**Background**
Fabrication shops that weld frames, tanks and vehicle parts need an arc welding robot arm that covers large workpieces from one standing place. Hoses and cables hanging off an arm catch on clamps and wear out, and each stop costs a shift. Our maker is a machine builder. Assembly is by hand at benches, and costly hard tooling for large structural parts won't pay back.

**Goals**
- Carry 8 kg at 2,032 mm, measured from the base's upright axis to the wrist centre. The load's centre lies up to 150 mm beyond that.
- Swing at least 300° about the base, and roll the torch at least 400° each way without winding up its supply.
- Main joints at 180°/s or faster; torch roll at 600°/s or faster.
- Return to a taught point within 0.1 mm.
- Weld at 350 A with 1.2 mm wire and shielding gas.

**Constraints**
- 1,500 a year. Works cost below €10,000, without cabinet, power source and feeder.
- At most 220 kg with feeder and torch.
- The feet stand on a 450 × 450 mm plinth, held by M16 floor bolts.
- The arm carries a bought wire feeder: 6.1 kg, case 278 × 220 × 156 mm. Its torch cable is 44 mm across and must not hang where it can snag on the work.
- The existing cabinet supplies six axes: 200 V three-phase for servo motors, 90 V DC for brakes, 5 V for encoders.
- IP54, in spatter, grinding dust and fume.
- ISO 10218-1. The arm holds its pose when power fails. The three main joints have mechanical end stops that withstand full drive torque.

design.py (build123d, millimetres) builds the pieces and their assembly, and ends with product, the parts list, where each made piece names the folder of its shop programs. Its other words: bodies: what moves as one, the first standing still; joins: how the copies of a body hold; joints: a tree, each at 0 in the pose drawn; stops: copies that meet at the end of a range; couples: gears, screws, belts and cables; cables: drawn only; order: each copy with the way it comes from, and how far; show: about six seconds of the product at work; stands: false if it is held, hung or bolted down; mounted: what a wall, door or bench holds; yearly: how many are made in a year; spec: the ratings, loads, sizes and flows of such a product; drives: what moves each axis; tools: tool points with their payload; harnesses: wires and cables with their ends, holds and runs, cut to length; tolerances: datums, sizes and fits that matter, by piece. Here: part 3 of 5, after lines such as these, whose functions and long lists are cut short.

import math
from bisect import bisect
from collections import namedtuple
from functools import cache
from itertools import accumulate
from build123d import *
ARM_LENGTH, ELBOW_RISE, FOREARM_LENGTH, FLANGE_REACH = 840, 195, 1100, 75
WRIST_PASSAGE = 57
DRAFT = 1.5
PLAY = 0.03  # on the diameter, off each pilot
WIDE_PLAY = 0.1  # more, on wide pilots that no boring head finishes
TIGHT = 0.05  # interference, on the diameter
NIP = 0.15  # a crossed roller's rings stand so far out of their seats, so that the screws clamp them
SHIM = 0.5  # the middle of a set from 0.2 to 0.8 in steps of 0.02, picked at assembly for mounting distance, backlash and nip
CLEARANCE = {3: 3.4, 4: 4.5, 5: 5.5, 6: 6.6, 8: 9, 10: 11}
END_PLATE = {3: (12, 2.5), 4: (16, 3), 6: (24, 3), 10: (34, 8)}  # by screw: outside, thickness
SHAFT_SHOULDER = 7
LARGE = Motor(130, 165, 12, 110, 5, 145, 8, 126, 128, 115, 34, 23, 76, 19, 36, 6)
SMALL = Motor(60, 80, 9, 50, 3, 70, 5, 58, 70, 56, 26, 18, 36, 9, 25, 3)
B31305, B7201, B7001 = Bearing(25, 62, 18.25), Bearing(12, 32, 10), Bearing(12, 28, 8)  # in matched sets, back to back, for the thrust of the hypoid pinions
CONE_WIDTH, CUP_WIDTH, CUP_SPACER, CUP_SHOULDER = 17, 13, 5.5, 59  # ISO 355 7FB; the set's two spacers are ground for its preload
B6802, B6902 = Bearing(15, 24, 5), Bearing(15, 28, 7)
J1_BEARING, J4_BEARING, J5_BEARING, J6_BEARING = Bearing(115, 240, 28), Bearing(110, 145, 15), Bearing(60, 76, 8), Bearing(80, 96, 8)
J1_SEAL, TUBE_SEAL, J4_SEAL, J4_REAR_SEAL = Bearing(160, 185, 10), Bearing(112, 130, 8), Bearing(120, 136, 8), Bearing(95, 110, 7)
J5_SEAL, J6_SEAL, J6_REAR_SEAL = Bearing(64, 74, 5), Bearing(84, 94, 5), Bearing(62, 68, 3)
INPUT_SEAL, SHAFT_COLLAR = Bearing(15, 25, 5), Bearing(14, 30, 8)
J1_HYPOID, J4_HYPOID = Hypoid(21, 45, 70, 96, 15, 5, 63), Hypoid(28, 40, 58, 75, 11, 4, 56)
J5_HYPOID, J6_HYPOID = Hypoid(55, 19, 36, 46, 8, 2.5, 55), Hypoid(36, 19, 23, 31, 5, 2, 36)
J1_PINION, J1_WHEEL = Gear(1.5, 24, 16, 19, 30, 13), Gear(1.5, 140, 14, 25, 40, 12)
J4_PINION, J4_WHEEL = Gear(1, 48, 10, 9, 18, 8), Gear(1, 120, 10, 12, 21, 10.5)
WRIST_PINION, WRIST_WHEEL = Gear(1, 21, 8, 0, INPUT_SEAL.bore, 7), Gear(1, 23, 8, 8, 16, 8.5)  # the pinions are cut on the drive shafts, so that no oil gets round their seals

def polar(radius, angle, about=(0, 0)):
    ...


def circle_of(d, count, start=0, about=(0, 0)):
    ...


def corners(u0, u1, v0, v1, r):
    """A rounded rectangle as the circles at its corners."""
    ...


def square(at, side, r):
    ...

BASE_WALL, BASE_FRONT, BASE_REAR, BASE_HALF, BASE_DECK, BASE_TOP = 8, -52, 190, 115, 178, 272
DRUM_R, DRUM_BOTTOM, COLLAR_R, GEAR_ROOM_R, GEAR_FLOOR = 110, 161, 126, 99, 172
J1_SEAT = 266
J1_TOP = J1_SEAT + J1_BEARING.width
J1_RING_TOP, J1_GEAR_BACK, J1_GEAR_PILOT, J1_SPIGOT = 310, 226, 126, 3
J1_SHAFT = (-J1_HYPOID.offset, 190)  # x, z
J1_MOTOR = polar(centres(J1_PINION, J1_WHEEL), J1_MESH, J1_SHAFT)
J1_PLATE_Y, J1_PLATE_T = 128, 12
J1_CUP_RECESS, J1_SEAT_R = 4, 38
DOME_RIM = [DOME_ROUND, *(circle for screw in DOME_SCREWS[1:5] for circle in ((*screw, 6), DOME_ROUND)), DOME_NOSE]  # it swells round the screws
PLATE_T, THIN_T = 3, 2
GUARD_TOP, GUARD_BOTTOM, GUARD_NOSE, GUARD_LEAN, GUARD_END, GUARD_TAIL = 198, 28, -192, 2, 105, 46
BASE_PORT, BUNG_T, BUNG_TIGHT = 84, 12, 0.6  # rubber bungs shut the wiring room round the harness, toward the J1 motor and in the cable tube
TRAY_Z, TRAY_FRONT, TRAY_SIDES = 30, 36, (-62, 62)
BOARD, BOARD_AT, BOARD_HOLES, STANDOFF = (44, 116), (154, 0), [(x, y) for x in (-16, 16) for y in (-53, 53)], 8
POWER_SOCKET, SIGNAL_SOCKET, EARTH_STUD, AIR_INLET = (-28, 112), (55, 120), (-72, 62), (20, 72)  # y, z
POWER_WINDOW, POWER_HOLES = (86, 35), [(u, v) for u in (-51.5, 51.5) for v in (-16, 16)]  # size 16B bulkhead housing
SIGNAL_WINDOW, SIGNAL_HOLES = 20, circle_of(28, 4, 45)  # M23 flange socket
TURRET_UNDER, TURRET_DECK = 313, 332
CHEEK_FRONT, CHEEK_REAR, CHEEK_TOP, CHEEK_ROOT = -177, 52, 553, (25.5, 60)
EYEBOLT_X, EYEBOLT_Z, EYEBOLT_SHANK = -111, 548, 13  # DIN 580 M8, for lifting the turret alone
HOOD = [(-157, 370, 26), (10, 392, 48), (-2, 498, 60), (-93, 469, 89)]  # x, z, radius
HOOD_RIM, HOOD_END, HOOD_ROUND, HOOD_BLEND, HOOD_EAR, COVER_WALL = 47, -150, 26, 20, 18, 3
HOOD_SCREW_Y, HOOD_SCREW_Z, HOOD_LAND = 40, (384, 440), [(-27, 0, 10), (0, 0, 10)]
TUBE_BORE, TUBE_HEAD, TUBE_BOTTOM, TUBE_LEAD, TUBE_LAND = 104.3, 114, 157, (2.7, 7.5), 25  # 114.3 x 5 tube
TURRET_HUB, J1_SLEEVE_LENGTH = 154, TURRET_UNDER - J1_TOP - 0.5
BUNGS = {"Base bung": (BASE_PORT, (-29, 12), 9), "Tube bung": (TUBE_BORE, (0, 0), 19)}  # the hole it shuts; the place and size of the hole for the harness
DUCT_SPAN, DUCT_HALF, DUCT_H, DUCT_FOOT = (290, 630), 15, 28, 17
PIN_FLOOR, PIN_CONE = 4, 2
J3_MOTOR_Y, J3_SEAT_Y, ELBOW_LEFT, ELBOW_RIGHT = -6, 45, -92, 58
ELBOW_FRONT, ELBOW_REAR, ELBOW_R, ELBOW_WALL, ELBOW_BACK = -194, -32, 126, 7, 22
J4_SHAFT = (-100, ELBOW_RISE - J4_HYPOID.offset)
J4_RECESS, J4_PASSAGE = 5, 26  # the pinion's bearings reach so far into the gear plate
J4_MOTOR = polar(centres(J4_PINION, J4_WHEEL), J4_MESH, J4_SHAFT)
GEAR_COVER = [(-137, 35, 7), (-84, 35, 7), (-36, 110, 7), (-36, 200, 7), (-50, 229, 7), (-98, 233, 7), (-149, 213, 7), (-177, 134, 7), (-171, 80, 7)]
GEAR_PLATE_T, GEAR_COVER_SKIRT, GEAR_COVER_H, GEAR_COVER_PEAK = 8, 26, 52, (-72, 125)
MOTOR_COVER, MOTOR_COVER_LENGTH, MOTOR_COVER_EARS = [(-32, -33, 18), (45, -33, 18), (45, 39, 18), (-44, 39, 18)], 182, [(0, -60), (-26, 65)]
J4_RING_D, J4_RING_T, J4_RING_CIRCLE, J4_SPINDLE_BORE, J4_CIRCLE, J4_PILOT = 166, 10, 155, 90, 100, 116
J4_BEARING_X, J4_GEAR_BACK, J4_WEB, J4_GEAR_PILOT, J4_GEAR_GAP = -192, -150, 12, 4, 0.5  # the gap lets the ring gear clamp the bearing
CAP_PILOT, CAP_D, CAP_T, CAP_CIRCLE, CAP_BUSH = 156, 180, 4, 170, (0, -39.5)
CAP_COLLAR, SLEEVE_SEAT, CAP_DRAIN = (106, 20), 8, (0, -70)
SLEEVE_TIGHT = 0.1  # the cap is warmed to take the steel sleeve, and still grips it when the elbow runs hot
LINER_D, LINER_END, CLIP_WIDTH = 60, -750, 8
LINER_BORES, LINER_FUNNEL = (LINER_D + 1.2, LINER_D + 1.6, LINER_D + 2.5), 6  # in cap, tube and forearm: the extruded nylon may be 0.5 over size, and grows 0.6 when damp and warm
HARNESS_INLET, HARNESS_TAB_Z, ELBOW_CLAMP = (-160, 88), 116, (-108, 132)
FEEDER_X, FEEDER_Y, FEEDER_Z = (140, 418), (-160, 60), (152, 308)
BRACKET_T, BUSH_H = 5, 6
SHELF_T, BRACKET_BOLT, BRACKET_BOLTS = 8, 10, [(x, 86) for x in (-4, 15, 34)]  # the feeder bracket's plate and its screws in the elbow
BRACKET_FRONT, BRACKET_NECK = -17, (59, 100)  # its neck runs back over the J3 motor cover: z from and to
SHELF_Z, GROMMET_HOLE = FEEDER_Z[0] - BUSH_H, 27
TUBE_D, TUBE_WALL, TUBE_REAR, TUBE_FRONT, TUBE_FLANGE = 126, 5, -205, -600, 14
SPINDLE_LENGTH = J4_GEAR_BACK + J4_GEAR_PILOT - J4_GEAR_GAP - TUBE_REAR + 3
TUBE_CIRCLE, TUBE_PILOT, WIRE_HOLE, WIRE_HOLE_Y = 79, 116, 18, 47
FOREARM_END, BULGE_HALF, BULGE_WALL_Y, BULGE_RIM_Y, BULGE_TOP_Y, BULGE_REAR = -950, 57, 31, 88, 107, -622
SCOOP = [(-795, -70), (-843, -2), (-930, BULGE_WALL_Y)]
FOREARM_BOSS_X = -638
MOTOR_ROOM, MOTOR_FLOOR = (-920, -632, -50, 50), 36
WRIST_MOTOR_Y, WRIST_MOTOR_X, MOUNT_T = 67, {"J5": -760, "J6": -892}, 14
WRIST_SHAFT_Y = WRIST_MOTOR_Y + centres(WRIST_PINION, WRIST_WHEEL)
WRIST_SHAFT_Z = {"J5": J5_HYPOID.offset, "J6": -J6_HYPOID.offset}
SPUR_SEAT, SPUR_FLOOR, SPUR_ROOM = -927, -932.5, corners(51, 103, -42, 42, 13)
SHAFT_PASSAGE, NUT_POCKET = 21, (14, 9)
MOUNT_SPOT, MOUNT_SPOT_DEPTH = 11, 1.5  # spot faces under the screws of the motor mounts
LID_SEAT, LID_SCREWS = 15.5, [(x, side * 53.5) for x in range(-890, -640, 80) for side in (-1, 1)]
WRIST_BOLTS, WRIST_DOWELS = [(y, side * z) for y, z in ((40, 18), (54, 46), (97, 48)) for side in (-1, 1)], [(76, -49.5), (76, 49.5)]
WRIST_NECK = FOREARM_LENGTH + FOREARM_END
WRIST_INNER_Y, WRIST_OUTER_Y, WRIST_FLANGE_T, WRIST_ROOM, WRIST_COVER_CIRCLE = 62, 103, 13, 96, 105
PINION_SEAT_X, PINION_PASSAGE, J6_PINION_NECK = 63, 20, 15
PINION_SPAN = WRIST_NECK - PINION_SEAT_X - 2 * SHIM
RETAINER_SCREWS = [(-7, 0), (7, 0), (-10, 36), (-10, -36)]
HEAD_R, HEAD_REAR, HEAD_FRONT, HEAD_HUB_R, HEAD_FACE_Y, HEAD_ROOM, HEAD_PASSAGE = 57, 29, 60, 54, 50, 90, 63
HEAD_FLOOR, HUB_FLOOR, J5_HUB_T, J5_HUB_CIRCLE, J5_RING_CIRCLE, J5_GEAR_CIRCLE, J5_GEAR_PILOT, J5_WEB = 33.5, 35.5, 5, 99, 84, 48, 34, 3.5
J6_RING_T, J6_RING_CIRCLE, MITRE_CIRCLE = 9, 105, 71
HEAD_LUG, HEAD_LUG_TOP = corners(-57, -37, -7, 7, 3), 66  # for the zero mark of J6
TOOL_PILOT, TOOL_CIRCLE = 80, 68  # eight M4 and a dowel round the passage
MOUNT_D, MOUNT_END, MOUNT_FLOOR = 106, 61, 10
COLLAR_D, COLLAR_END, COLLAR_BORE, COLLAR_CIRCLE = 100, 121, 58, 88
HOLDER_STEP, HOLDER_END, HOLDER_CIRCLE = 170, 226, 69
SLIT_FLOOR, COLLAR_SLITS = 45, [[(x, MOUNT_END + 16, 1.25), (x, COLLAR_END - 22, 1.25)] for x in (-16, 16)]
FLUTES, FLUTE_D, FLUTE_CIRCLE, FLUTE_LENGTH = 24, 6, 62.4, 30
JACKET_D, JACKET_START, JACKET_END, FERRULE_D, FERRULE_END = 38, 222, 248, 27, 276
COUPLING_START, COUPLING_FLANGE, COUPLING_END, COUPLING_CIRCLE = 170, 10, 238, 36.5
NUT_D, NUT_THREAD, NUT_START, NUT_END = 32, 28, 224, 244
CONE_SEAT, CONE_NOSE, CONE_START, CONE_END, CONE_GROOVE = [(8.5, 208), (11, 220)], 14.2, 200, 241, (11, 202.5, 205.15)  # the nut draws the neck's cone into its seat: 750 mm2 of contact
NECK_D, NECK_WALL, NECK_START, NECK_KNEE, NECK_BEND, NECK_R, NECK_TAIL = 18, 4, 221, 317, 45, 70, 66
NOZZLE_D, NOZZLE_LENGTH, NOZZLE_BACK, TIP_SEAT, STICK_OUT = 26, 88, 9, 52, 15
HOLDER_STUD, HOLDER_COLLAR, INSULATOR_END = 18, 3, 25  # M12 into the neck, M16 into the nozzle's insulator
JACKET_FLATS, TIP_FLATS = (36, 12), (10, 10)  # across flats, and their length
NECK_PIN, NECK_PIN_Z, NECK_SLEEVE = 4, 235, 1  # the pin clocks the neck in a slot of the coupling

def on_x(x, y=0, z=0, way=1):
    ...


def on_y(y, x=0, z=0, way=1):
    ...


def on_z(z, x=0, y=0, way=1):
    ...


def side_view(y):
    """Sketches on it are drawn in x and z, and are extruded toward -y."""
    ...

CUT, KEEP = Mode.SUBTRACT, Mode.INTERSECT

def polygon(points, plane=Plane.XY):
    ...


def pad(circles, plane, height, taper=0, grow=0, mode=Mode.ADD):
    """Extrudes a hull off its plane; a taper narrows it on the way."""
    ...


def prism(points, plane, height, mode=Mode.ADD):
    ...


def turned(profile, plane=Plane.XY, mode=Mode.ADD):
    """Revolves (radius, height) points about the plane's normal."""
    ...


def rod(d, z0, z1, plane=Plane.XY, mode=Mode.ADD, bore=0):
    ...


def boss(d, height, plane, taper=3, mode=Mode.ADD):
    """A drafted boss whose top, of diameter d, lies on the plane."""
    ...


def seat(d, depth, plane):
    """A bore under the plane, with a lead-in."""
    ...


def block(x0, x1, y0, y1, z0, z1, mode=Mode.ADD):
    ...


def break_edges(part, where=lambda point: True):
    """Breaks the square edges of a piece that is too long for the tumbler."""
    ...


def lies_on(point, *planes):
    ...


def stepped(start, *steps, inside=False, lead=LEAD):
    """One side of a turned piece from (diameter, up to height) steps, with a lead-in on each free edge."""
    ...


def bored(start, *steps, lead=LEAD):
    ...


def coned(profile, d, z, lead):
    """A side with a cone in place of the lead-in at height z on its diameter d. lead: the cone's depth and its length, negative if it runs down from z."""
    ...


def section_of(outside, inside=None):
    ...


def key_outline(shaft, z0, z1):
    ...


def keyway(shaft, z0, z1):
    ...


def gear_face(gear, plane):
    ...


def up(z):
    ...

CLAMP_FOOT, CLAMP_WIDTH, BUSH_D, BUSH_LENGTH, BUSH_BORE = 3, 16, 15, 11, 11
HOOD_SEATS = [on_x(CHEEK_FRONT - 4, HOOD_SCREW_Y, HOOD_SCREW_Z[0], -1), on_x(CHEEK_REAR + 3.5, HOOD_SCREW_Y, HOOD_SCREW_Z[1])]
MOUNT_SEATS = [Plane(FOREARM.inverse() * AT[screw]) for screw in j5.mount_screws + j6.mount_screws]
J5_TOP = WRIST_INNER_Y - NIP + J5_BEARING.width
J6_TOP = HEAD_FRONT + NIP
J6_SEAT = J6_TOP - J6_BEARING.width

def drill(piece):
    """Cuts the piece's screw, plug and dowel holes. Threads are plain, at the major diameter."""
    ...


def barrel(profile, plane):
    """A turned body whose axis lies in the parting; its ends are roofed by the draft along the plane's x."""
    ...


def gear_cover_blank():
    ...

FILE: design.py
@cache
def gear_cover_room():
    with BuildPart() as part:
        turned([(0, -3), (64, -3), (63, 22), (35, 45), (0, 45)], on_z(0, *J4_SHAFT))
        pad(square(J4_MOTOR, 63, 7), on_z(-3), 28, 2)
        pad([(*J4_SHAFT, 40), (J4_MOTOR[0] + 6, J4_MOTOR[1] + 12, 30)], on_z(22), 23, 28)
    return part.part


@cache
def make_j4_gear_cover():
    with BuildPart() as part:
        add(gear_cover_blank())
        add(gear_cover_room(), mode=CUT)
        split(bisect_by=Plane.XY)
        drill("J4 gear cover")
    return part.part


@cache
def tube_blank():
    return barrel([(0, TUBE_FRONT - 7), (TUBE_D / 2, TUBE_FRONT - 7), (TUBE_D / 2 + 1, TUBE_REAR + 4), (0, TUBE_REAR + 4)], on_x(0))


TUBE_ROOM = [(0, TUBE_FRONT - 10), (28, TUBE_FRONT - 10), (28, TUBE_FRONT + TUBE_FLANGE - LINER_FUNNEL), (28 + LINER_FUNNEL, TUBE_FRONT + TUBE_FLANGE), (TUBE_D / 2 - TUBE_WALL, TUBE_FRONT + TUBE_FLANGE), (TUBE_D / 2 - TUBE_WALL + 1, TUBE_REAR - 45),
             (J4_SPINDLE_BORE / 2 - 2.5, TUBE_REAR - 20), (J4_SPINDLE_BORE / 2 - 2.5, TUBE_REAR + 10), (0, TUBE_REAR + 10)]


@cache
def make_forearm_tube():
    with BuildPart() as part:
        add(tube_blank())
        turned(TUBE_ROOM, on_x(0), CUT)
        turned(section_of([*stepped(TUBE_FRONT - 3, (TUBE_PILOT - WIDE_PLAY, TUBE_FRONT + 0.2), (140, TUBE_REAR))]), on_x(0), KEEP)
        seat(J4_PILOT + WIDE_PLAY, 3, on_x(TUBE_REAR))
        rod(J4_SPINDLE_BORE, TUBE_REAR - 30, TUBE_REAR, on_x(0), CUT)
        seat(LINER_BORES[1], 20, on_x(TUBE_FRONT - 3, way=-1))
        rod(BUSH_D, -5, TUBE_FLANGE + 2, on_x(TUBE_FRONT, WIRE_HOLE_Y), CUT)
        drill("Forearm tube")
    return part.part


FOREARM_AXIS = Plane((0, 0, 0), (0, 0, 1), (1, 0, 0))


def forearm_horn(wall):
    """The forearm's round part, which flares toward the scoop."""
    rear, front, r = TUBE_FRONT - 20 - 20 * (not wall), FOREARM_END - 20, TUBE_D / 2 - 1 - wall
    with BuildPart() as part:
        with BuildSketch(Plane.XY):
            with BuildLine():
                Spline((-760, r), (-860, r + 3.5), (front, r + 1), tangents=((-1, 0), (-1, -0.04)))
                Polyline((front, r + 1), (front, 0), (rear, 0), (rear, r), (-760, r))
            make_face()
        revolve(axis=Axis.X)
    return part.part


@cache
def forearm_blank():
    r = TUBE_D / 2
    with BuildPart() as part:
        add(forearm_horn(0))
        block(FOREARM_END - 30, FOREARM_END + 4, -80, 80, -80, 80, CUT)
        add(barrel([(0, TUBE_FRONT - 48), (r - 2, TUBE_FRONT - 48), (r + 1.5, TUBE_FRONT - 34), (r + 1.5, TUBE_FRONT - 6), (r, TUBE_FRONT), (r, TUBE_FRONT + 4), (0, TUBE_FRONT + 4)], FOREARM_AXIS))
        for side in (-1, 1):
            pad([(FOREARM_END, 24, 4), (BULGE_REAR + 12, 24, 4), (BULGE_REAR + 12, 56, 4), (BULGE_REAR - 4, BULGE_RIM_Y, 4), (FOREARM_END, BULGE_RIM_Y, 4)], Plane.XY, side * BULGE_HALF, DRAFT)
            pad(corners(FOREARM_END - 4, MOTOR_ROOM[0] + 4, 60, BULGE_TOP_Y + 1, 4), Plane.XY, side * BULGE_HALF, DRAFT)
        pad([(FOREARM_BOSS_X, 0, 16), (FOREARM_BOSS_X + 20, 0, 10)], side_view(7 - r), 10, 30)
    return part.part


@cache
def forearm_scoop():
    with BuildPart() as part:
        add(forearm_horn(TUBE_WALL))
        block(FOREARM_END - 30, TUBE_FRONT, BULGE_WALL_Y, 80, -80, 80, CUT)
        rod(56, TUBE_FRONT - 25, TUBE_FRONT + 10, on_x(0))
        with BuildSketch(Plane.XY):
            with BuildLine():
                Spline(*SCOOP, tangents=((-0.25, 1), (-1, 0.15)))
                Polyline(SCOOP[-1], (FOREARM_END - 25, BULGE_WALL_Y), (FOREARM_END - 25, SCOOP[0][1]), SCOOP[0])
            make_face()
        extrude(amount=70, both=True)
    return part.part

@cache
def make_forearm_front():
    with BuildPart() as part:
        add(forearm_blank())
        add(forearm_scoop(), mode=CUT)
        block(FOREARM_END, TUBE_FRONT, -80, 120, -80, 80, KEEP)
        block(MOTOR_ROOM[0], TUBE_FRONT, BULGE_RIM_Y, 120, -80, 80, CUT)
        break_edges(part, lambda p: lies_on(p, on_y(BULGE_RIM_Y)))
        pad(corners(*MOTOR_ROOM, 9), side_view(BULGE_RIM_Y), BULGE_RIM_Y - MOTOR_FLOOR, mode=CUT)
        pad(SPUR_ROOM, on_x(FOREARM_END), SPUR_FLOOR - FOREARM_END, mode=CUT)
        for z in WRIST_SHAFT_Z.values():
            seat(INPUT_SEAL.outside, INPUT_SEAL.width, on_x(SPUR_FLOOR, WRIST_MOTOR_Y, z, -1))
            rod(SHAFT_PASSAGE, SPUR_FLOOR, MOTOR_ROOM[0] + 4, on_x(0, WRIST_MOTOR_Y, z), CUT)
            rod(NUT_POCKET[0], 0, NUT_POCKET[1], on_x(SPUR_FLOOR, WRIST_SHAFT_Y, z), CUT)
        rod(B6802.outside + PLAY, SPUR_FLOOR, SPUR_SEAT + B6802.width, on_x(0, WRIST_MOTOR_Y, WRIST_SHAFT_Z["J5"]), CUT)
        seat(TUBE_PILOT, 3, on_x(TUBE_FRONT))
        rod(LINER_BORES[2], -22, 0, on_x(TUBE_FRONT), CUT)
        rod(WIRE_HOLE, -36, 0, on_x(TUBE_FRONT, WIRE_HOLE_Y), CUT)
        for plane in MOUNT_SEATS:
            seat(MOUNT_SPOT, MOUNT_SPOT_DEPTH, plane.offset(MOUNT_SPOT_DEPTH))
        drill("Forearm front")
    return part.part


@cache
def forearm_cover_blank():
    height = BULGE_TOP_Y - BULGE_RIM_Y
    with BuildPart() as part:
        pad(corners(MOTOR_ROOM[0] + 0.5, BULGE_REAR - 1, -BULGE_HALF, BULGE_HALF, 8), on_z(-2), height + 2, 2)
        fillet(part.edges().group_by(Axis.Z)[-1], 6)
    return part.part


LID_ROOM = (corners(MOTOR_ROOM[0] + 6, MOTOR_ROOM[1], MOTOR_ROOM[2] - 0.4, MOTOR_ROOM[3] + 0.4, 4), on_z(-3), BULGE_TOP_Y - BULGE_RIM_Y - 2, 1)


@cache
def make_forearm_cover():
    with BuildPart() as part:
        add(forearm_cover_blank())
        pad(*LID_ROOM, mode=CUT)
        split(bisect_by=Plane.XY)
        for x, y in LID_SCREWS:
            pad([(x, y, 3), (x, 1.2 * y, 3)], on_z(LID_SEAT), 20, mode=CUT)
        drill("Forearm cover")
    return part.part


WRIST_OUTLINE = [(0, 0, HEAD_R + 1), (WRIST_NECK, -HEAD_R + 3, 4), (WRIST_NECK, HEAD_R - 3, 4)]
BOLT_NOTCHES = [(y - 6, corners(80, WRIST_NECK - WRIST_FLANGE_T, *sorted((z - side * 10, z + side * (10 if abs(z) < 30 else 20))), 4.5)) for y, z in WRIST_BOLTS for side in [math.copysign(1, z)]]
INNER_NOTCHES, OUTER_NOTCHES = BOLT_NOTCHES[:4], BOLT_NOTCHES[4:]


@cache
def wrist_housing_blank():
    with BuildPart() as part:
        pad(WRIST_OUTLINE, side_view(WRIST_INNER_Y), WRIST_INNER_Y - BULGE_TOP_Y, DRAFT)
        pad(WRIST_OUTLINE, side_view(WRIST_INNER_Y), WRIST_INNER_Y - BULGE_WALL_Y, DRAFT)
        prism([(-70, 20), (122, 20), (84, WRIST_INNER_Y - 2.5), (-70, WRIST_INNER_Y - 2.5)], on_z(-70), 140, CUT)
    return part.part


@cache
def make_wrist_housing():
    with BuildPart() as part:
        add(wrist_housing_blank())
        block(WRIST_NECK, WRIST_NECK + 10, 0, 120, -70, 70, CUT)
        block(-70, 82, 50, WRIST_INNER_Y, -70, 70, CUT)
        rod(2 * HEAD_R + 8, WRIST_OUTER_Y, 120, on_y(0), CUT)
        seat(WRIST_ROOM, WRIST_OUTER_Y - J5_TOP - 2, on_y(WRIST_OUTER_Y))
        seat(J5_BEARING.outside, J5_BEARING.width - NIP, on_y(WRIST_INNER_Y, way=-1))
        rod(71, WRIST_INNER_Y, WRIST_OUTER_Y, on_y(0), CUT)
        for z in WRIST_SHAFT_Z.values():
            seat(B7001.outside, WRIST_NECK - PINION_SEAT_X, on_x(WRIST_NECK, WRIST_SHAFT_Y, z))
            rod(PINION_PASSAGE, 35, WRIST_NECK, on_x(0, WRIST_SHAFT_Y, z), CUT)
        for y, outline in INNER_NOTCHES:
            pad(outline, side_view(y + 12), 40, mode=CUT)
        for y, outline in OUTER_NOTCHES:
            pad(outline, side_view(y), -40, mode=CUT)
        drill("Wrist housing")
    return part.part


@cache
def wrist_head_blank():
    with BuildPart() as part:
        add(barrel([(0, -HEAD_FRONT - 4), (HEAD_R, -HEAD_FRONT - 4), (HEAD_R, -HEAD_REAR - 9), (HEAD_R - 8, -HEAD_REAR), (0, -HEAD_REAR)], FOREARM_AXIS.offset(0.5)))
        add(barrel([(0, HEAD_REAR), (HEAD_HUB_R - 5, HEAD_REAR), (HEAD_HUB_R, HEAD_REAR + 6), (HEAD_HUB_R, HEAD_FACE_Y + 4), (0, HEAD_FACE_Y + 4)], Plane((0, 0, 0), (0, 0, 1), (0, 1, 0))))
        pad(HEAD_LUG, on_z(HEAD_R - 4), HEAD_LUG_TOP - HEAD_R + 4, 5)
    return part.part


@cache
def make_wrist_head():
    front = on_x(-HEAD_FRONT, way=-1)
    with BuildPart() as part:
        add(wrist_head_blank())
        rod(130, 0, 10, front, CUT)
        rod(2 * HEAD_HUB_R + 1, HEAD_FACE_Y, 70, on_y(0), CUT)
        seat(J6_BEARING.outside, J6_BEARING.width - NIP, front)
        rod(HEAD_ROOM, HEAD_FLOOR - HEAD_FRONT, 0, front, CUT)
        rod(J6_REAR_SEAL.outside, HEAD_FLOOR - J6_REAR_SEAL.width - HEAD_FRONT, 0, front, CUT)
        rod(HEAD_PASSAGE, HEAD_REAR - 2 - HEAD_FRONT, 0, front, CUT)
        seat(HEAD_ROOM, HEAD_FACE_Y - HUB_FLOOR, on_y(HEAD_FACE_Y))
        drill("Wrist head")
    return part.part


# ---------------------------------------------------------------- Moulded covers
@cache
def hood_body(wall=0):
    with BuildPart() as part:
        pad(HOOD, side_view(HOOD_RIM), HOOD_RIM - HOOD_END - wall, DRAFT, grow=-wall)
        fillet(part.faces().sort_by(Axis.Y)[0].edges(), HOOD_ROUND - wall)
        prism([(-50, 562 - wall), (HOOD_END - 10, 524 - wall), (HOOD_END - 10, 580), (-50, 580)], on_x(-200), 300, CUT)
        fillet(part.faces().filter_by(GeomType.PLANE).sort_by(Axis((0, 0, 0), (0, -1, 2)))[-1].edges(), HOOD_BLEND - wall)
        if not wall:
            boss(16, HOOD_EAR, on_y(HOOD_RIM - HOOD_EAR, CHEEK_FRONT, HOOD_SCREW_Z[0], -1))
    return part.part


HOOD_NOTCHES = [[(-163, HOOD_RIM), (-157, -62), (70, -62), (70, HOOD_RIM)], [(EYEBOLT_X - 14, HOOD_RIM), (EYEBOLT_X - 13, 30), (EYEBOLT_X + 13, 30), (EYEBOLT_X + 14, HOOD_RIM)]]


@cache
def hood_openings():
    """The openings for the cables and the eyebolt; their flanks lean over 3 degrees, as the mould shuts along them."""
    with BuildPart() as cables:
        prism(HOOD_NOTCHES[0], on_z(330), 60)
        prism([(-70, 320), (50, 320), (50, 386), (-70, 379)], on_x(-200), 300, KEEP)
    with BuildPart() as eye:
        prism(HOOD_NOTCHES[1], on_z(540), 30)
    return cables.part, eye.part


@cache
def hood_hollow():
    """What the core forms: the room, the openings for the cables and the eyebolt, and two ribs under each screw."""
    with BuildPart() as part:
        add(hood_body(COVER_WALL))
        ends = [(HOOD_RIM - HOOD_SCREW_Y, 0.8, -3.7), (-190, 2.8, -7.2)]
        for plane in HOOD_SEATS:
            for side in (-4.5, 4.5):
                loft([plane * polygon([(-half, face), (half, face), (half, 1), (-half, 1)], on_x(along, side)) for along, half, face in ends], ruled=True, mode=CUT)
        add(hood_openings())
    return part.part


@cache
def make_shoulder_cover():
    with BuildPart() as part:
        add(hood_body())
        add(hood_hollow(), mode=CUT)
        drill("Shoulder cover")
    return part.part


@cache
def motor_cover_body(wall=0):
    with BuildPart() as part:
        pad(MOTOR_COVER, Plane.XY, MOTOR_COVER_LENGTH - wall, 1, grow=-wall)
        fillet(part.edges().group_by(Axis.Z)[-1], 13 - wall)
        if not wall:
            for x, y in MOTOR_COVER_EARS:
                pad([(x, y, 7), (x, 0.75 * y, 9)], Plane.XY, COVER_WALL, 2)
    return part.part


@cache
def make_j3_motor_cover():
    with BuildPart() as part:
        add(motor_cover_body())
        add(motor_cover_body(2.5), mode=CUT)
        drill("J3 motor cover")
    return part.part


# ---------------------------------------------------------------- Sheet and plate
Flange = namedtuple("Flange", "start end angle outline")  # the edge it leaves; its outline runs along that edge and away from the bend


def bend_radius(t):
    """The inner radius: one thickness in sheet, and a quarter more in plate."""
    return t if t < 6 else 1.25 * t


def flange_planes(flange, plane, t):
    """The plane at the edge (x along it, y outward), the bend's axis, and the plane of the bent flange."""
    along = plane.from_local_coords(flange.end) - plane.from_local_coords(flange.start)
    edge = Plane(plane.from_local_coords(flange.start), along, plane.z_dir)
    pivot = up(t + bend_radius(t) if flange.angle > 0 else -bend_radius(t))
    axis = Axis(edge.from_local_coords(pivot.position), along)
    return edge, axis, Plane(edge.location * pivot * Rot(flange.angle, 0, 0) * pivot.inverse())


def folded(outline, plane, t, flanges):
    prism(outline, plane, t)
    for flange in flanges:
        edge, axis, bent = flange_planes(flange, plane, t)
        length = math.dist(flange.start, flange.end)
        cut_edge = edge * polygon([(0, 0), (length, 0), (length, t), (0, t)], Plane.XZ)
        revolve(cut_edge, axis if flange.angle > 0 else -axis, abs(flange.angle))
        prism(flange.outline, bent, t)


def tab(length, height, corner=4):
    return [(0, 0), (length, 0), (length, height - corner), (length - corner, height), (corner, height), (0, height - corner)]


def guard_form():
    lean, width = math.radians(GUARD_LEAN), GUARD_END + BASE_HALF - THIN_T
    height = (GUARD_TOP - GUARD_BOTTOM - 2 * THIN_T) / math.cos(lean)
    plane = Plane((GUARD_NOSE + height * math.sin(lean), THIN_T - BASE_HALF, GUARD_BOTTOM), (0, 1, 0), (math.cos(lean), 0, math.sin(lean)))
    top, side = Flange((0, height), (width, height), 90 + GUARD_LEAN, []), Flange((0, 0), (0, height - 3), 90, [])
    roof = [(GUARD_END, -112), *((y, -math.sqrt((DRUM_R + 4) ** 2 - y * y)) for y in range(20, -101, -15)), (THIN_T - BASE_HALF, -55)]
    flank_outline = [(-55, GUARD_TOP - 2), (GUARD_TAIL, 158), (GUARD_TAIL, 45), (GUARD_TAIL - 14, GUARD_BOTTOM)]
    flat = lambda flange, point: tuple(flange_planes(flange, plane, THIN_T)[2].to_local_coords(Vector(point)))[:2]
    top = top._replace(outline=[(0, 0), (width, 0), *(flat(top, (x, y, GUARD_TOP)) for y, x in roof)])
    side = side._replace(outline=[(0, 0), (height - 3, 0), (height + 1, 4), *(flat(side, (x, -BASE_HALF, z)) for x, z in flank_outline)])
    return [(0, 0), (width, 0), (width, height), (0, height)], plane, THIN_T, [side, top]


def tray_form():
    (y0, y1), x = TRAY_SIDES, BASE_REAR - 2 * PLATE_T
    return [(TRAY_FRONT, y0), (x, y0), (x, y1), (TRAY_FRONT, y1)], Plane.XY, PLATE_T, [Flange((x, y1), (x, y0), 90, tab(y1 - y0, 20))]


def harness_plate_form():
    top, x = HARNESS_TAB_Z - BRACKET_T, ELBOW_CLAMP[0]
    outline = [(-191, 80), (-92, -36), (-78, -36), (-78, -25), (-82, -14), (-82, 14), (-73, 38), (-73, top), (x - 19, top), (x - 19, 118), (-183, 118), (-191, 110)]
    return outline, side_view(ELBOW_RIGHT + BRACKET_T), BRACKET_T, [Flange((x - 14, top), (x + 14, top), -90, tab(28, ELBOW_CLAMP[1] - ELBOW_RIGHT + 4))]


def bracket_form():
    bend, heel, (x0, x1) = SHELF_T + bend_radius(SHELF_T), 270, (FEEDER_X[0] + 10, FEEDER_X[1] - 20)
    low, neck, top = BRACKET_NECK[0] + bend, BRACKET_NECK[1], SHELF_Z - bend
    outline = [(BRACKET_FRONT, low), (heel, low), (heel, low + 2), (x1, 100), (x1, top), (x0, top), (x0, top - 2), (x0 - 30, neck), (BRACKET_FRONT, neck)]
    return outline, side_view(J3_MOTOR_Y), SHELF_T, [Flange((heel, low), (BRACKET_FRONT, low), 90, tab(heel - BRACKET_FRONT, 50 - bend, 12)), Flange((x0, top), (x1, top), 90, tab(x1 - x0, 130 - bend, 12))]


BRACKET_SLOTS = [[(x, 106, 6), (x + 50, 106, 6)] for x in (215, 300)]


@cache
def make_motor_guard():
    with BuildPart() as part:
        folded(*guard_form())
        drill("Motor guard")
    return part.part


@cache
def make_board_tray():
    with BuildPart() as part:
        folded(*tray_form())
        drill("Board tray")
    return part.part


@cache
def make_harness_plate():
    with BuildPart() as part:
        folded(*harness_plate_form())
        rod(GROMMET_HOLE, ELBOW_RIGHT, ELBOW_RIGHT + BRACKET_T, on_y(0, *HARNESS_INLET), CUT)
        drill("Harness plate")
    return part.part


@cache
def make_feeder_bracket():
    with BuildPart() as part:
        folded(*bracket_form())
        for slot in BRACKET_SLOTS:
            pad(slot, side_view(J3_MOTOR_Y), SHELF_T, mode=CUT)
        break_edges(part)
        drill("Feeder bracket")
    return part.part


@cache
def make_harness_cover():
    inner, outer, edge = DUCT_HALF - THIN_T, DUCT_HALF, DUCT_HALF + DUCT_FOOT
    half = [(edge, 0), (edge, THIN_T), (outer, THIN_T), (outer, DUCT_H)]
    with BuildPart() as part:
        with BuildSketch(Plane.YZ) as hat:
            Polygon(*half, *((-y, z) for y, z in half[::-1]), (-inner, 0), (-inner, DUCT_H - THIN_T), (inner, DUCT_H - THIN_T), (inner, 0), align=None)
            for radius, spots_ in ((THIN_T, ((outer, THIN_T), (inner, DUCT_H - THIN_T))), (2 * THIN_T, ((inner, 0), (outer, DUCT_H)))):
                fillet([v for v in hat.vertices() if (round(abs(v.X), 3), round(v.Y, 3)) in spots_], radius)
        extrude(amount=DUCT_SPAN[1] - DUCT_SPAN[0])
        break_edges(part)
        drill("Harness cover")
    return part.part


CONNECTOR_PLATE = corners(-109, 109, 22, 160, 6)
BATTERY_LID = corners(-46, 46, -46, 46, 5)
WINDOW_PLATE = corners(-64, 64, -27, 27, 6)
HARNESS_BRACKET = [(96, -24, 9), (106, -24, 9), (106, 60, 9), (78, 187, 9), (62, 187, 9)]
J1_PLATE = [*DOME_RIM[:-1], *((J1_MOTOR[0] + u, J1_MOTOR[1] + v, 14) for u, v in ((-51, 51), (-51, -51), (51, -51)))]


@cache
def make_connector_plate():
    with BuildPart() as part:
        pad(CONNECTOR_PLATE, Plane.XY, PLATE_T)
        pad(power_window(), on_z(0, *POWER_SOCKET), PLATE_T, mode=CUT)
        rod(SIGNAL_WINDOW, 0, PLATE_T, on_z(0, *SIGNAL_SOCKET), CUT)
        drill("Connector plate")
    return part.part


def power_window():
    return corners(-POWER_WINDOW[0] / 2, POWER_WINDOW[0] / 2, -POWER_WINDOW[1] / 2, POWER_WINDOW[1] / 2, 2)


def end_plate(size):
    with BuildPart() as part:
        rod(END_PLATE[size][0], 0, END_PLATE[size][1], bore=CLEARANCE[size])
    return part.part


@cache
def make_end_plate_m3():
    return end_plate(3)


@cache
def make_end_plate_m4():
    return end_plate(4)


@cache
def make_end_plate_m6():
    return end_plate(6)


@cache
def make_end_plate_m10():
    return end_plate(10)


SHIMS = {"J1 ring shim": (J1_GEAR_PILOT + 0.4, 2 * J1_HYPOID.outer - 1), "J1 pinion shim": (CUP_SHOULDER - 1, B31305.outside - 0.4), "J4 ring shim": (J4_BEARING.bore + 0.4, 119),
         "J4 pinion shim": (27, B7201.outside - 0.4), "Pinion shim": (23, B7001.outside - 0.4), "J5 ring shim": (J5_GEAR_PILOT + 0.4, 65), "Cross shim": (B6902.bore + 0.3, 19.5), "Mitre shim": (J6_REAR_SEAL.bore + 0.4, 85)}  # bore, outside


def shim(piece):
    with BuildPart() as part:
        rod(SHIMS[piece][1], 0, SHIM, bore=SHIMS[piece][0])
        drill(piece)
    return part.part


@cache
def make_j1_ring_shim():
    return shim("J1 ring shim")


@cache
def make_j1_pinion_shim():
    return shim("J1 pinion shim")


@cache
def make_j4_ring_shim():
    return shim("J4 ring shim")


@cache
def make_j4_pinion_shim():
    return shim("J4 pinion shim")


@cache
def make_pinion_shim():
    return shim("Pinion shim")


@cache
def make_j5_ring_shim():
    return shim("J5 ring shim")


@cache
def make_cross_shim():
    return shim("Cross shim")


@cache
def make_mitre_shim():
    return shim("Mitre shim")


def bung(piece):
    """The fitter slits it from rim to hole and lays it round the harness; the cut closes as it is pressed in, and is not drawn."""
    size, (x, y), hole = BUNGS[piece]
    with BuildPart() as part:
        rod(size + BUNG_TIGHT, 0, BUNG_T)
        rod(hole, 0, BUNG_T, on_z(0, x, y), CUT)
    return part.part


@cache
def make_base_bung():
    return bung("Base bung")


@cache
def make_tube_bung():
    return bung("Tube bung")


@cache
def make_window_plate():
    with BuildPart() as part:
        pad(WINDOW_PLATE, Plane.XY, PLATE_T)
        drill("Window plate")
    return part.part


@cache
def make_harness_bracket():
    with BuildPart() as part:
        pad(HARNESS_BRACKET, Plane.XY, BRACKET_T)
        drill("Harness bracket")
    return part.part


RETAINER, RETAINER_HOLE = [*((0, z, 13) for z in sorted(WRIST_SHAFT_Z.values())), *((*p, 5) for p in RETAINER_SCREWS[2:])], 18


@cache
def make_bearing_retainer():
    with BuildPart() as part:
        pad(RETAINER, Plane.XY, BRACKET_T)
        for z in WRIST_SHAFT_Z.values():
            rod(RETAINER_HOLE, 0, BRACKET_T, on_z(0, 0, z), CUT)
        drill("Bearing retainer")
    return part.part


J1_PLATE_HOLE, J4_PLATE_HOLE, MOUNT_HOLE = 44, 27, 20
MOTOR_MOUNT = corners(-30.6, MOTOR_ROOM[3] - J5_HYPOID.offset, MOTOR_FLOOR - WRIST_MOTOR_Y, WRIST_MOTOR_Y - MOTOR_FLOOR, 1)


@cache
def make_j1_gear_plate():
    with BuildPart() as part:
        pad(J1_PLATE, Plane.XY, J1_PLATE_T)
        rod(J1_PLATE_HOLE, 0, J1_PLATE_T, on_z(0, *J1_MOTOR), CUT)
        rod(CUP_SHOULDER, 0, J1_PLATE_T, on_z(0, *J1_SHAFT), CUT)
        seat(B31305.outside + 2 * WIDE_PLAY, J1_CUP_RECESS, on_z(J1_PLATE_T, *J1_SHAFT))
        seat(LARGE.pilot, LARGE.pilot_h + 0.5, on_z(J1_PLATE_T, *J1_MOTOR))
        drill("J1 gear plate")
    return part.part


@cache
def make_j4_gear_plate():
    with BuildPart() as part:
        pad(GEAR_COVER, Plane.XY, GEAR_PLATE_T)
        rod(J4_PLATE_HOLE, 0, GEAR_PLATE_T, on_z(0, *J4_SHAFT), CUT)
        seat(B7201.outside + PLAY, J4_RECESS, on_z(0, *J4_SHAFT, -1))
        seat(SMALL.pilot, GEAR_PLATE_T, on_z(0, *J4_MOTOR, -1))
        drill("J4 gear plate")
    return part.part


@cache
def make_motor_mount():
    with BuildPart() as part:
        pad(MOTOR_MOUNT, Plane.XY, MOUNT_T)
        seat(SMALL.pilot, SMALL.pilot_h + 0.5, on_z(0, way=-1))
        rod(MOUNT_HOLE, 0, MOUNT_T, mode=CUT)
        drill("Motor mount")
    return part.part


@cache
def make_junction_board():
    with BuildPart() as part:
        with BuildSketch():
            Rectangle(*BOARD)
            with Locations(*BOARD_HOLES):
                Circle(1.6, mode=CUT)
        extrude(amount=1.6)
    return part.part


# ---------------------------------------------------------------- Turned pieces: outside and inside as (radius, height)
def round_piece(piece, outside, inside=None):
    with BuildPart() as part:
        turned(section_of(outside, inside))
        drill(piece)
    return part.part


SPINDLE_TOP = J1_SEAT + J1_SPIGOT - J1_GEAR_BACK  # its spigot centres it in the bearing, and the cable tube's collar stands on that
J1_SPINDLE = (stepped(-4, (J1_GEAR_PILOT - PLAY, 0), (2 * J1_HYPOID.outer, 8), (160, SPINDLE_TOP - J1_SPIGOT), (J1_BEARING.bore - PLAY, SPINDLE_TOP), lead=0.3), bored(-4, (TUBE_SEAL.bore + 0.2, SPINDLE_TOP), lead=0.3))
RING_SKIRT, RING_H = BASE_TOP + 0.5 - J1_TOP, J1_RING_TOP - J1_TOP
J1_SEAL_RING = (stepped(RING_SKIRT, (2 * COLLAR_R, RING_H), lead=1.5), bored(RING_SKIRT, (J1_BEARING.outside + PLAY, 0), (200, 2), (J1_SEAL.outside, RING_H - 1), (172, RING_H), lead=0.3))
TUBE_LENGTH, TUBE_COLLAR = TURRET_DECK - 1 - TUBE_BOTTOM, J1_SEAT + J1_SPIGOT - TUBE_BOTTOM + 0.3
CABLE_TUBE = (coned(stepped(0, (TUBE_SEAL.bore, TUBE_COLLAR), (TUBE_HEAD, J1_TOP - J1_SPIGOT - TUBE_BOTTOM), (TUBE_SEAL.bore - WIDE_PLAY, TUBE_LENGTH), lead=0.3),
                    TUBE_SEAL.bore, 0, TUBE_LEAD), [(TUBE_BORE / 2, 0), (TUBE_BORE / 2, TUBE_LENGTH)])
J4_LAND = (8.5, J4_BEARING_X - TUBE_REAR + 3)
J4_SPINDLE = ([*stepped(0, (J4_PILOT - PLAY, 3.5))[:3], (J4_SEAL.bore / 2, J4_LAND[0]), *stepped(J4_LAND[0], (J4_SEAL.bore, J4_LAND[1]), (J4_BEARING.bore, SPINDLE_LENGTH))[2:]], bored(0, (J4_SPINDLE_BORE, SPINDLE_LENGTH)))
SPACER_H = J4_GEAR_BACK - SHIM - J4_BEARING_X - J4_BEARING.width
J4_BEARING_SPACER = (stepped(0, (120, SPACER_H)), bored(0, (J4_BEARING.bore + 0.2, SPACER_H)))
RING_PILOT = ELBOW_FRONT - NIP - J4_BEARING_X
J4_SEAL_RING = (stepped(RING_PILOT, (J4_BEARING.outside - 2 * PLAY, 0), (J4_RING_D, J4_RING_T)), bored(RING_PILOT, (133, 1), (J4_SEAL.outside, J4_RING_T)))
REAR_CAP = (stepped(-CAP_COLLAR[1], (CAP_COLLAR[0], -5), (CAP_PILOT - WIDE_PLAY, 0), (CAP_D, CAP_T)), bored(-CAP_COLLAR[1], (J4_REAR_SEAL.bore - SLEEVE_TIGHT, -SLEEVE_SEAT), (J4_SPINDLE_BORE, -5), (LINER_BORES[0], CAP_T)))
SLEEVE_LENGTH, SLEEVE_LEAD, SLEEVE_LAND = ELBOW_REAR - SLEEVE_SEAT - J4_GEAR_BACK - 21, (1.5, 5), 20  # a long cone leads it into the lip, which runs on a hardened and ground land
SEAL_SLEEVE = ([*stepped(0, (J4_REAR_SEAL.bore, SLEEVE_LENGTH))[:2], (J4_REAR_SEAL.bore / 2, SLEEVE_LENGTH - SLEEVE_LEAD[1]), (J4_REAR_SEAL.bore / 2 - SLEEVE_LEAD[0], SLEEVE_LENGTH)],
               [(J4_SPINDLE_BORE / 2, 0), (J4_SPINDLE_BORE / 2, SLEEVE_LENGTH)])
J1_SEAL_SLEEVE = (coned(stepped(0, (J1_SEAL.bore, J1_SLEEVE_LENGTH)), J1_SEAL.bore, J1_SLEEVE_LENGTH, (SLEEVE_LEAD[0], -SLEEVE_LEAD[1])), bored(0, (TURRET_HUB + 2 * PLAY, J1_SLEEVE_LENGTH), lead=0.3))
J5_SEAL_RING = (stepped(0, (92, 6)), bored(0, (71, 1), (J5_SEAL.outside, 6), lead=0.3))
COVER_GROOVE = (WRIST_ROOM - 2.4, -3, -1)
WRIST_COVER = (stepped(-4.5, (WRIST_ROOM - PLAY, 0), (2 * HEAD_R - 1, 4)), None)
HUB_H = J5_TOP - HEAD_FACE_Y
J5_LAND = (J5_HUB_T, HUB_H - J5_BEARING.width)
J5_HUB = (coned(stepped(-2, (HEAD_ROOM - PLAY, 0), (2 * HEAD_HUB_R, J5_HUB_T), (J5_SEAL.bore, J5_LAND[1]), (J5_BEARING.bore, HUB_H - NIP), (J5_GEAR_PILOT - PLAY, HUB_H + 3)), J5_SEAL.bore, J5_LAND[1], (0.6, -1.6)),
          bored(-2, (B6902.outside, B6902.width - 2), (25, HUB_H - B6902.width), (B6902.outside, HUB_H), (30, HUB_H + 3), lead=0.3))
J6_SEAL_RING = (stepped(0, (2 * HEAD_R, J6_RING_T)), bored(0, (91, 3), (J6_SEAL.outside, J6_RING_T)))
J6_REAR_LAND, J6_LAND = (29, J6_SEAT + NIP), (J6_TOP, 70)
FLANGE_STEPS = stepped(J6_REAR_LAND[0], (J6_REAR_SEAL.bore, J6_REAR_LAND[1]), (J6_BEARING.bore, J6_TOP), (J6_SEAL.bore, J6_LAND[1]), (TOOL_PILOT - PLAY, FLANGE_REACH))

TOOL_FLANGE = (coned(coned(FLANGE_STEPS, J6_REAR_SEAL.bore, J6_REAR_LAND[0], (1, 2.8)), J6_SEAL.bore, J6_LAND[1], (1.2, -3.3)), bored(J6_REAR_LAND[0], (WRIST_PASSAGE, FLANGE_REACH)))
CROSS_SPACER_H = HUB_H + 2 - 2 * B6902.width
CROSS_SPACER = (stepped(0, (20, CROSS_SPACER_H), lead=0.3), [(7.6, 0), (7.6, CROSS_SPACER_H)])
PINION_SPACER_H = PINION_SPAN - 4 * B7001.width  # spacer and sleeve are faced together to one length, which keeps the set's preload
PINION_SPACER = (stepped(0, (16, PINION_SPACER_H), lead=0.3), [(6.1, 0), (6.1, PINION_SPACER_H)])
PINION_SLEEVE = (stepped(0, (B7001.outside - 0.2, PINION_SPACER_H), lead=0.3), [(12, 0), (12, PINION_SPACER_H)])
WRIST_BUSH = (stepped(27 - FLANGE_REACH, (WRIST_PASSAGE - 0.4, 0), (62, 2), (WRIST_PASSAGE - 0.4, MOUNT_FLOOR)), bored(27 - FLANGE_REACH, (50, MOUNT_FLOOR), lead=1.5))
TORCH_MOUNT = (stepped(-4, (MOUNT_D, MOUNT_END), lead=1.5), bored(-4, (TOOL_PILOT, 0), (62.3, 2), (WRIST_PASSAGE, MOUNT_FLOOR), (78, MOUNT_END)))
TORCH_COLLAR = (stepped(MOUNT_END - 3, (78 - WIDE_PLAY, MOUNT_END), (COLLAR_D + 4, MOUNT_END + 12), (COLLAR_D, COLLAR_END), lead=1), bored(MOUNT_END - 3, (COLLAR_BORE, COLLAR_END)))
TORCH_HOLDER = (stepped(COLLAR_END - 3, (COLLAR_BORE - 0.1, COLLAR_END), (94, COLLAR_END + 9), (82, HOLDER_STEP), (58, HOLDER_END), lead=1.5), bored(COLLAR_END - 3, (46, COUPLING_START + COUPLING_FLANGE), (NUT_THREAD + 0.1, JACKET_START - 0.5), (JACKET_D + 0.6, HOLDER_END)))
CABLE_COUPLING = (stepped(COUPLING_START, (44, COUPLING_START + COUPLING_FLANGE), (NUT_THREAD, NUT_START - 5), (NUT_THREAD - 2.5, NUT_START - 1), (NUT_THREAD, COUPLING_END), lead=0.8),
                  [*bored(COUPLING_START, (10.2, CONE_START - 1), (CONE_NOSE + 0.1, CONE_START + 6), lead=0.2)[:-1], *CONE_SEAT, (CONE_SEAT[1][0], COUPLING_END)])
CONE_SLOPE = (CONE_SEAT[1][0] - CONE_SEAT[0][0]) / (CONE_SEAT[1][1] - CONE_SEAT[0][1])
CONE_FACE = [(r + short * CONE_SLOPE, z + short) for (r, z), short in zip(CONE_SEAT, (0.3, -0.3))]
NECK_CONE = ([*stepped(CONE_START, (CONE_NOSE, CONE_END))[:2], (CONE_NOSE / 2, CONE_FACE[0][1]), *CONE_FACE, (CONE_FACE[1][0], CONE_END)], bored(CONE_START, (7, NECK_START), (NECK_D + 0.1, CONE_END), lead=0.2))
NUT_RELIEF = (NUT_THREAD + 0.4, CONE_END - 4, CONE_END)
COUPLING_NUT = (stepped(NUT_START, (NUT_D, NUT_END)), bored(NUT_START, (NUT_THREAD, CONE_END), (NECK_D + 0.6, NUT_END), lead=0.2))
SLEEVE_D = NECK_D + 2 * NECK_SLEEVE
NUT_JACKET = (coned(stepped(JACKET_START, (JACKET_D, JACKET_END)), JACKET_D, JACKET_END, (2, -2)), bored(JACKET_START, (NUT_D + 0.1, NUT_END), (SLEEVE_D + 0.4, JACKET_END)))
NECK_FERRULE = (coned(stepped(JACKET_END + 0.5, (FERRULE_D, FERRULE_END)), FERRULE_D, FERRULE_END, (2.5, -5)), bored(JACKET_END + 0.5, (SLEEVE_D + 0.1, FERRULE_END), lead=0.3))
TIP_HOLDER = (stepped(-HOLDER_STUD, (12, 0), (NECK_D, HOLDER_COLLAR), (16, INSULATOR_END), (12, TIP_SEAT)), [(2.5, -HOLDER_STUD), (2.5, TIP_SEAT - 12), (3, TIP_SEAT - 12), (3, TIP_SEAT)])
GAS_HOLE, GAS_HOLE_Z, THREAD_RELIEFS, CRIMP_GROOVE = 2.5, 30, [(13.2, HOLDER_COLLAR, HOLDER_COLLAR + 4), (9.6, -3.5, 0)], (21, 10, 13)
NOZZLE_INSULATOR = (stepped(-NOZZLE_BACK - 2, (NOZZLE_D - 1, -NOZZLE_BACK), (22 + TIGHT, INSULATOR_END), lead=0.3), bored(-NOZZLE_BACK - 2, (NECK_D + 1, HOLDER_COLLAR), (16, INSULATOR_END), lead=0.2))
NOZZLE_END = NOZZLE_LENGTH - NOZZLE_BACK
GAS_NOZZLE = ([*stepped(-NOZZLE_BACK, (NOZZLE_D + 2, 0), (NOZZLE_D, NOZZLE_END))[:-2], (NOZZLE_D / 2, NOZZLE_END - 26), (10.5, NOZZLE_END)],
              [(11, -NOZZLE_BACK), (11, 26), (10.875, 26), (10.875, NOZZLE_END - 26), (8.5, NOZZLE_END - 24.6), (8.5, NOZZLE_END)])


def stop_pin_section(pin):
    """A cone eases the shank into the stretch that bends."""
    shank = pin.end - pin.root
    return [*stepped(0, (pin.shank - PLAY, shank))[:2], ((pin.shank - PLAY) / 2, shank - PIN_CONE), (pin.d / 2, shank), *stepped(shank, (pin.d, pin.end - pin.tip))[2:]]


def drive_shaft_section(axis, stock=0):
    """The socket stops on the motor's shoulder; a cone leads the land through the seal, and the pinion's blank follows."""
    socket, land = SPUR_SEAT - WRIST_MOTOR_X[axis] + SHAFT_SHOULDER, WRIST_PINION.hub / 2 + stock
    return [*stepped(socket, (DRIVE_SHAFT_D, 0))[:2], (DRIVE_SHAFT_D / 2, SHAFT_LAND[0] - 2), *((land, z) for z in SHAFT_LAND), *gear_blank(WRIST_PINION)[-4:]]


DRIVE_SHAFT_D, SOCKET_DEPTH, SHAFT_LAND = SHAFT_COLLAR.bore, 19, (-B6802.width - 1, WRIST_PINION.hub_h)
SOCKET_SLIT = 1.5  # with the key slot opposite it, it parts the socket into two jaws, which the collar closes on the motor's shaft


def drive_shaft(axis):
    outside = drive_shaft_section(axis)
    start = outside[0][1]
    with BuildPart() as part:
        turned(section_of(outside[:-4]))
        extrude(gear_face(WRIST_PINION, on_z(WRIST_PINION.hub_h)), WRIST_PINION.face, dir=(0, 0, 1))
        turned([(0, start), (SMALL.shaft / 2, start), (SMALL.shaft / 2, start + SOCKET_DEPTH), (SMALL.shaft / 2 - 0.1, start + SOCKET_DEPTH + 0.5), (0, start + SOCKET_DEPTH + 3.15)], mode=CUT)
        pad(key_outline(SMALL.shaft, start - 3, start + SOCKET_DEPTH - 1), on_x(3), 6, mode=CUT)
        pad([(0, z, SOCKET_SLIT / 2) for z in (start - 3, start + SOCKET_DEPTH - 2)], on_x(-3), -6, mode=CUT)
    return part.part


def gear_blank(gear):
    """A hub with a narrow land that bears on the inner ring only, and the toothed disc."""
    land = [(gear.bore + {25: 8, 12: 5}[gear.bore], 1)] if gear.bore in (25, 12) else []
    return stepped(0, *land, (gear.hub, gear.hub_h), (gear.module * (gear.teeth + 2), gear.hub_h + gear.face), lead=0.2)


def wheel_holes(gear):
    pitch = gear.module * gear.teeth
    return [(*p, round(pitch / 10)) for p in circle_of(0.55 * pitch, 6, 30)] if gear.teeth > 100 else []


def spur_gear(gear):
    with BuildPart() as part:
        extrude(gear_face(gear, on_z(gear.hub_h)), gear.face, dir=(0, 0, 1))
        turned(section_of(gear_blank(gear)[:-4]))
        turned(section_of(bored(0, (gear.bore, gear.hub_h + gear.face), lead=0.3)), mode=CUT)
        keyway(gear.bore, 0, gear.hub_h + gear.face)
        if holes := wheel_holes(gear):
            with Locations(*(h[:2] for h in holes)):
                Cylinder(holes[0][2], 100, mode=CUT)
    return part.part


@cache
def make_rear_cap():
    with BuildPart() as part:
        turned(section_of(*REAR_CAP))
        rod(BUSH_D, CAP_T - BUSH_LENGTH - 0.5, CAP_T, on_z(0, *CAP_BUSH), CUT)
        drill("Rear cap")
    return part.part


@cache
def make_wrist_cover():
    with BuildPart() as part:
        turned(section_of(*WRIST_COVER))
        rod(WRIST_ROOM, *COVER_GROOVE[1:], mode=CUT, bore=COVER_GROOVE[0])
        drill("Wrist cover")
    return part.part


@cache
def make_seal_sleeve():
    return round_piece("Seal sleeve", *SEAL_SLEEVE)


def spanner_flats(across, z0, z1):
    for side in (-1, 1):
        block(*sorted((side * across / 2, side * across)), -across, across, z0, z1, CUT)


@cache
def make_tip_holder():
    with BuildPart() as part:
        turned(section_of(*TIP_HOLDER))
        for size, z0, z1 in THREAD_RELIEFS:
            rod(NECK_D, z0, z1, mode=CUT, bore=size)
        for plane in (on_x(0, z=GAS_HOLE_Z), on_y(0, z=GAS_HOLE_Z + 4)):
            rod(GAS_HOLE, -10, 10, plane, CUT)
        spanner_flats(TIP_FLATS[0], TIP_SEAT - TIP_FLATS[1], TIP_SEAT)
    return part.part


LINER_LENGTH = ELBOW_REAR + 30 - LINER_END


@cache
def make_cable_liner():
    with BuildPart() as part:
        rod(LINER_D, 0, LINER_LENGTH, bore=WRIST_PASSAGE)
    return part.part


NECK_TANGENT = NECK_R * math.tan(math.radians(NECK_BEND / 2))


def swan_neck(outside, bore, start, tail):
    with BuildPart() as part:
        with BuildLine(Plane.XZ):
            FilletPolyline((0, start), (0, NECK_KNEE), polar(tail, 90 - NECK_BEND, (0, NECK_KNEE)), radius=NECK_R)
        with BuildSketch(on_z(start)):
            Circle(outside / 2)
            Circle(bore / 2, mode=CUT)
        sweep()
    return part.part


@cache
def make_torch_neck():
    with BuildPart() as part:
        add(swan_neck(NECK_D, NECK_D - 2 * NECK_WALL, NECK_START, NECK_TAIL))
        drill("Torch neck")
    return part.part


@cache
def make_j1_spindle():
    return round_piece("J1 spindle", *J1_SPINDLE)


@cache
def make_j1_seal_ring():
    return round_piece("J1 seal ring", *J1_SEAL_RING)


@cache
def make_j1_seal_sleeve():
    return round_piece("J1 seal sleeve", *J1_SEAL_SLEEVE)


@cache
def make_cable_tube():
    return round_piece("Cable tube", *CABLE_TUBE)


@cache
def make_j4_spindle():
    return round_piece("J4 spindle", *J4_SPINDLE)


@cache
def make_j4_bearing_spacer():
    return round_piece("J4 bearing spacer", *J4_BEARING_SPACER)


@cache
def make_j4_seal_ring():
    return round_piece("J4 seal ring", *J4_SEAL_RING)


@cache
def make_j5_seal_ring():
    return round_piece("J5 seal ring", *J5_SEAL_RING)


@cache
def make_j5_hub():
    return round_piece("J5 hub", *J5_HUB)


@cache
def make_j6_seal_ring():
    return round_piece("J6 seal ring", *J6_SEAL_RING)


@cache
def make_tool_flange():
    return round_piece("Tool flange", *TOOL_FLANGE)


@cache
def make_pinion_spacer():
    return round_piece("Pinion spacer", *PINION_SPACER)


@cache
def make_pinion_sleeve():
    return round_piece("Pinion sleeve", *PINION_SLEEVE)


@cache
def make_wrist_bush():
    return round_piece("Wrist bush", *WRIST_BUSH)


@cache
def make_cross_spacer():
    return round_piece("Cross spacer", *CROSS_SPACER)


@cache
def make_torch_mount():
    return round_piece("Torch mount", *TORCH_MOUNT)


@cache
def make_torch_collar():
    with BuildPart() as part:
        add(round_piece("Torch collar", *TORCH_COLLAR))
        for slit in COLLAR_SLITS:
            for side in (-1, 1):
                pad(slit, side_view(-side * SLIT_FLOOR), side * 8, mode=CUT)
    return part.part


@cache
def make_torch_holder():
    with BuildPart() as part:
        add(round_piece("Torch holder", *TORCH_HOLDER))
        with Locations((0, 0, HOLDER_END)), PolarLocations(FLUTE_CIRCLE / 2, FLUTES):
            Cylinder(FLUTE_D / 2, 2 * FLUTE_LENGTH, mode=CUT)
    return part.part


PIN_SLOT = [(0, z, (NECK_PIN + PLAY) / 2) for z in (NECK_PIN_Z - 1, COUPLING_END + 2)]


@cache
def make_cable_coupling():
    with BuildPart() as part:
        add(round_piece("Cable coupling", *CABLE_COUPLING))
        pad(PIN_SLOT, on_x(NECK_D / 2 - 1), NECK_D, mode=CUT)
    return part.part


@cache
def make_coupling_nut():
    with BuildPart() as part:
        turned(section_of(*COUPLING_NUT))
        rod(*NUT_RELIEF, mode=CUT)
    return part.part


@cache
def make_nut_jacket():
    with BuildPart() as part:
        turned(section_of(*NUT_JACKET))
        spanner_flats(JACKET_FLATS[0], JACKET_END - JACKET_FLATS[1], JACKET_END)
    return part.part


@cache
def make_neck_cone():
    with BuildPart() as part:
        add(round_piece("Neck cone", *NECK_CONE))
        rod(NECK_D, *CONE_GROOVE[1:], mode=CUT, bore=CONE_GROOVE[0])
    return part.part


@cache
def make_neck_ferrule():
    return round_piece("Neck ferrule", *NECK_FERRULE)


@cache
def nozzle_insulator():
    with BuildPart() as part:
        turned(section_of(*NOZZLE_INSULATOR))
        rod(NOZZLE_D, *CRIMP_GROOVE[1:], mode=CUT, bore=CRIMP_GROOVE[0])
    return part.part


@cache
def make_gas_nozzle():
    return round_piece("Gas nozzle", *GAS_NOZZLE)


@cache
def make_j1_pinion():
    return spur_gear(J1_PINION)


@cache
def make_j1_wheel():
    return spur_gear(J1_WHEEL)


@cache
def make_j4_pinion():
    return spur_gear(J4_PINION)


@cache
def make_j4_wheel():
    return spur_gear(J4_WHEEL)


@cache
def make_wrist_wheel():
    return spur_gear(WRIST_WHEEL)


@cache
def make_j5_drive_shaft():
    return drive_shaft("J5")


@cache
def make_j6_drive_shaft():
    return drive_shaft("J6")
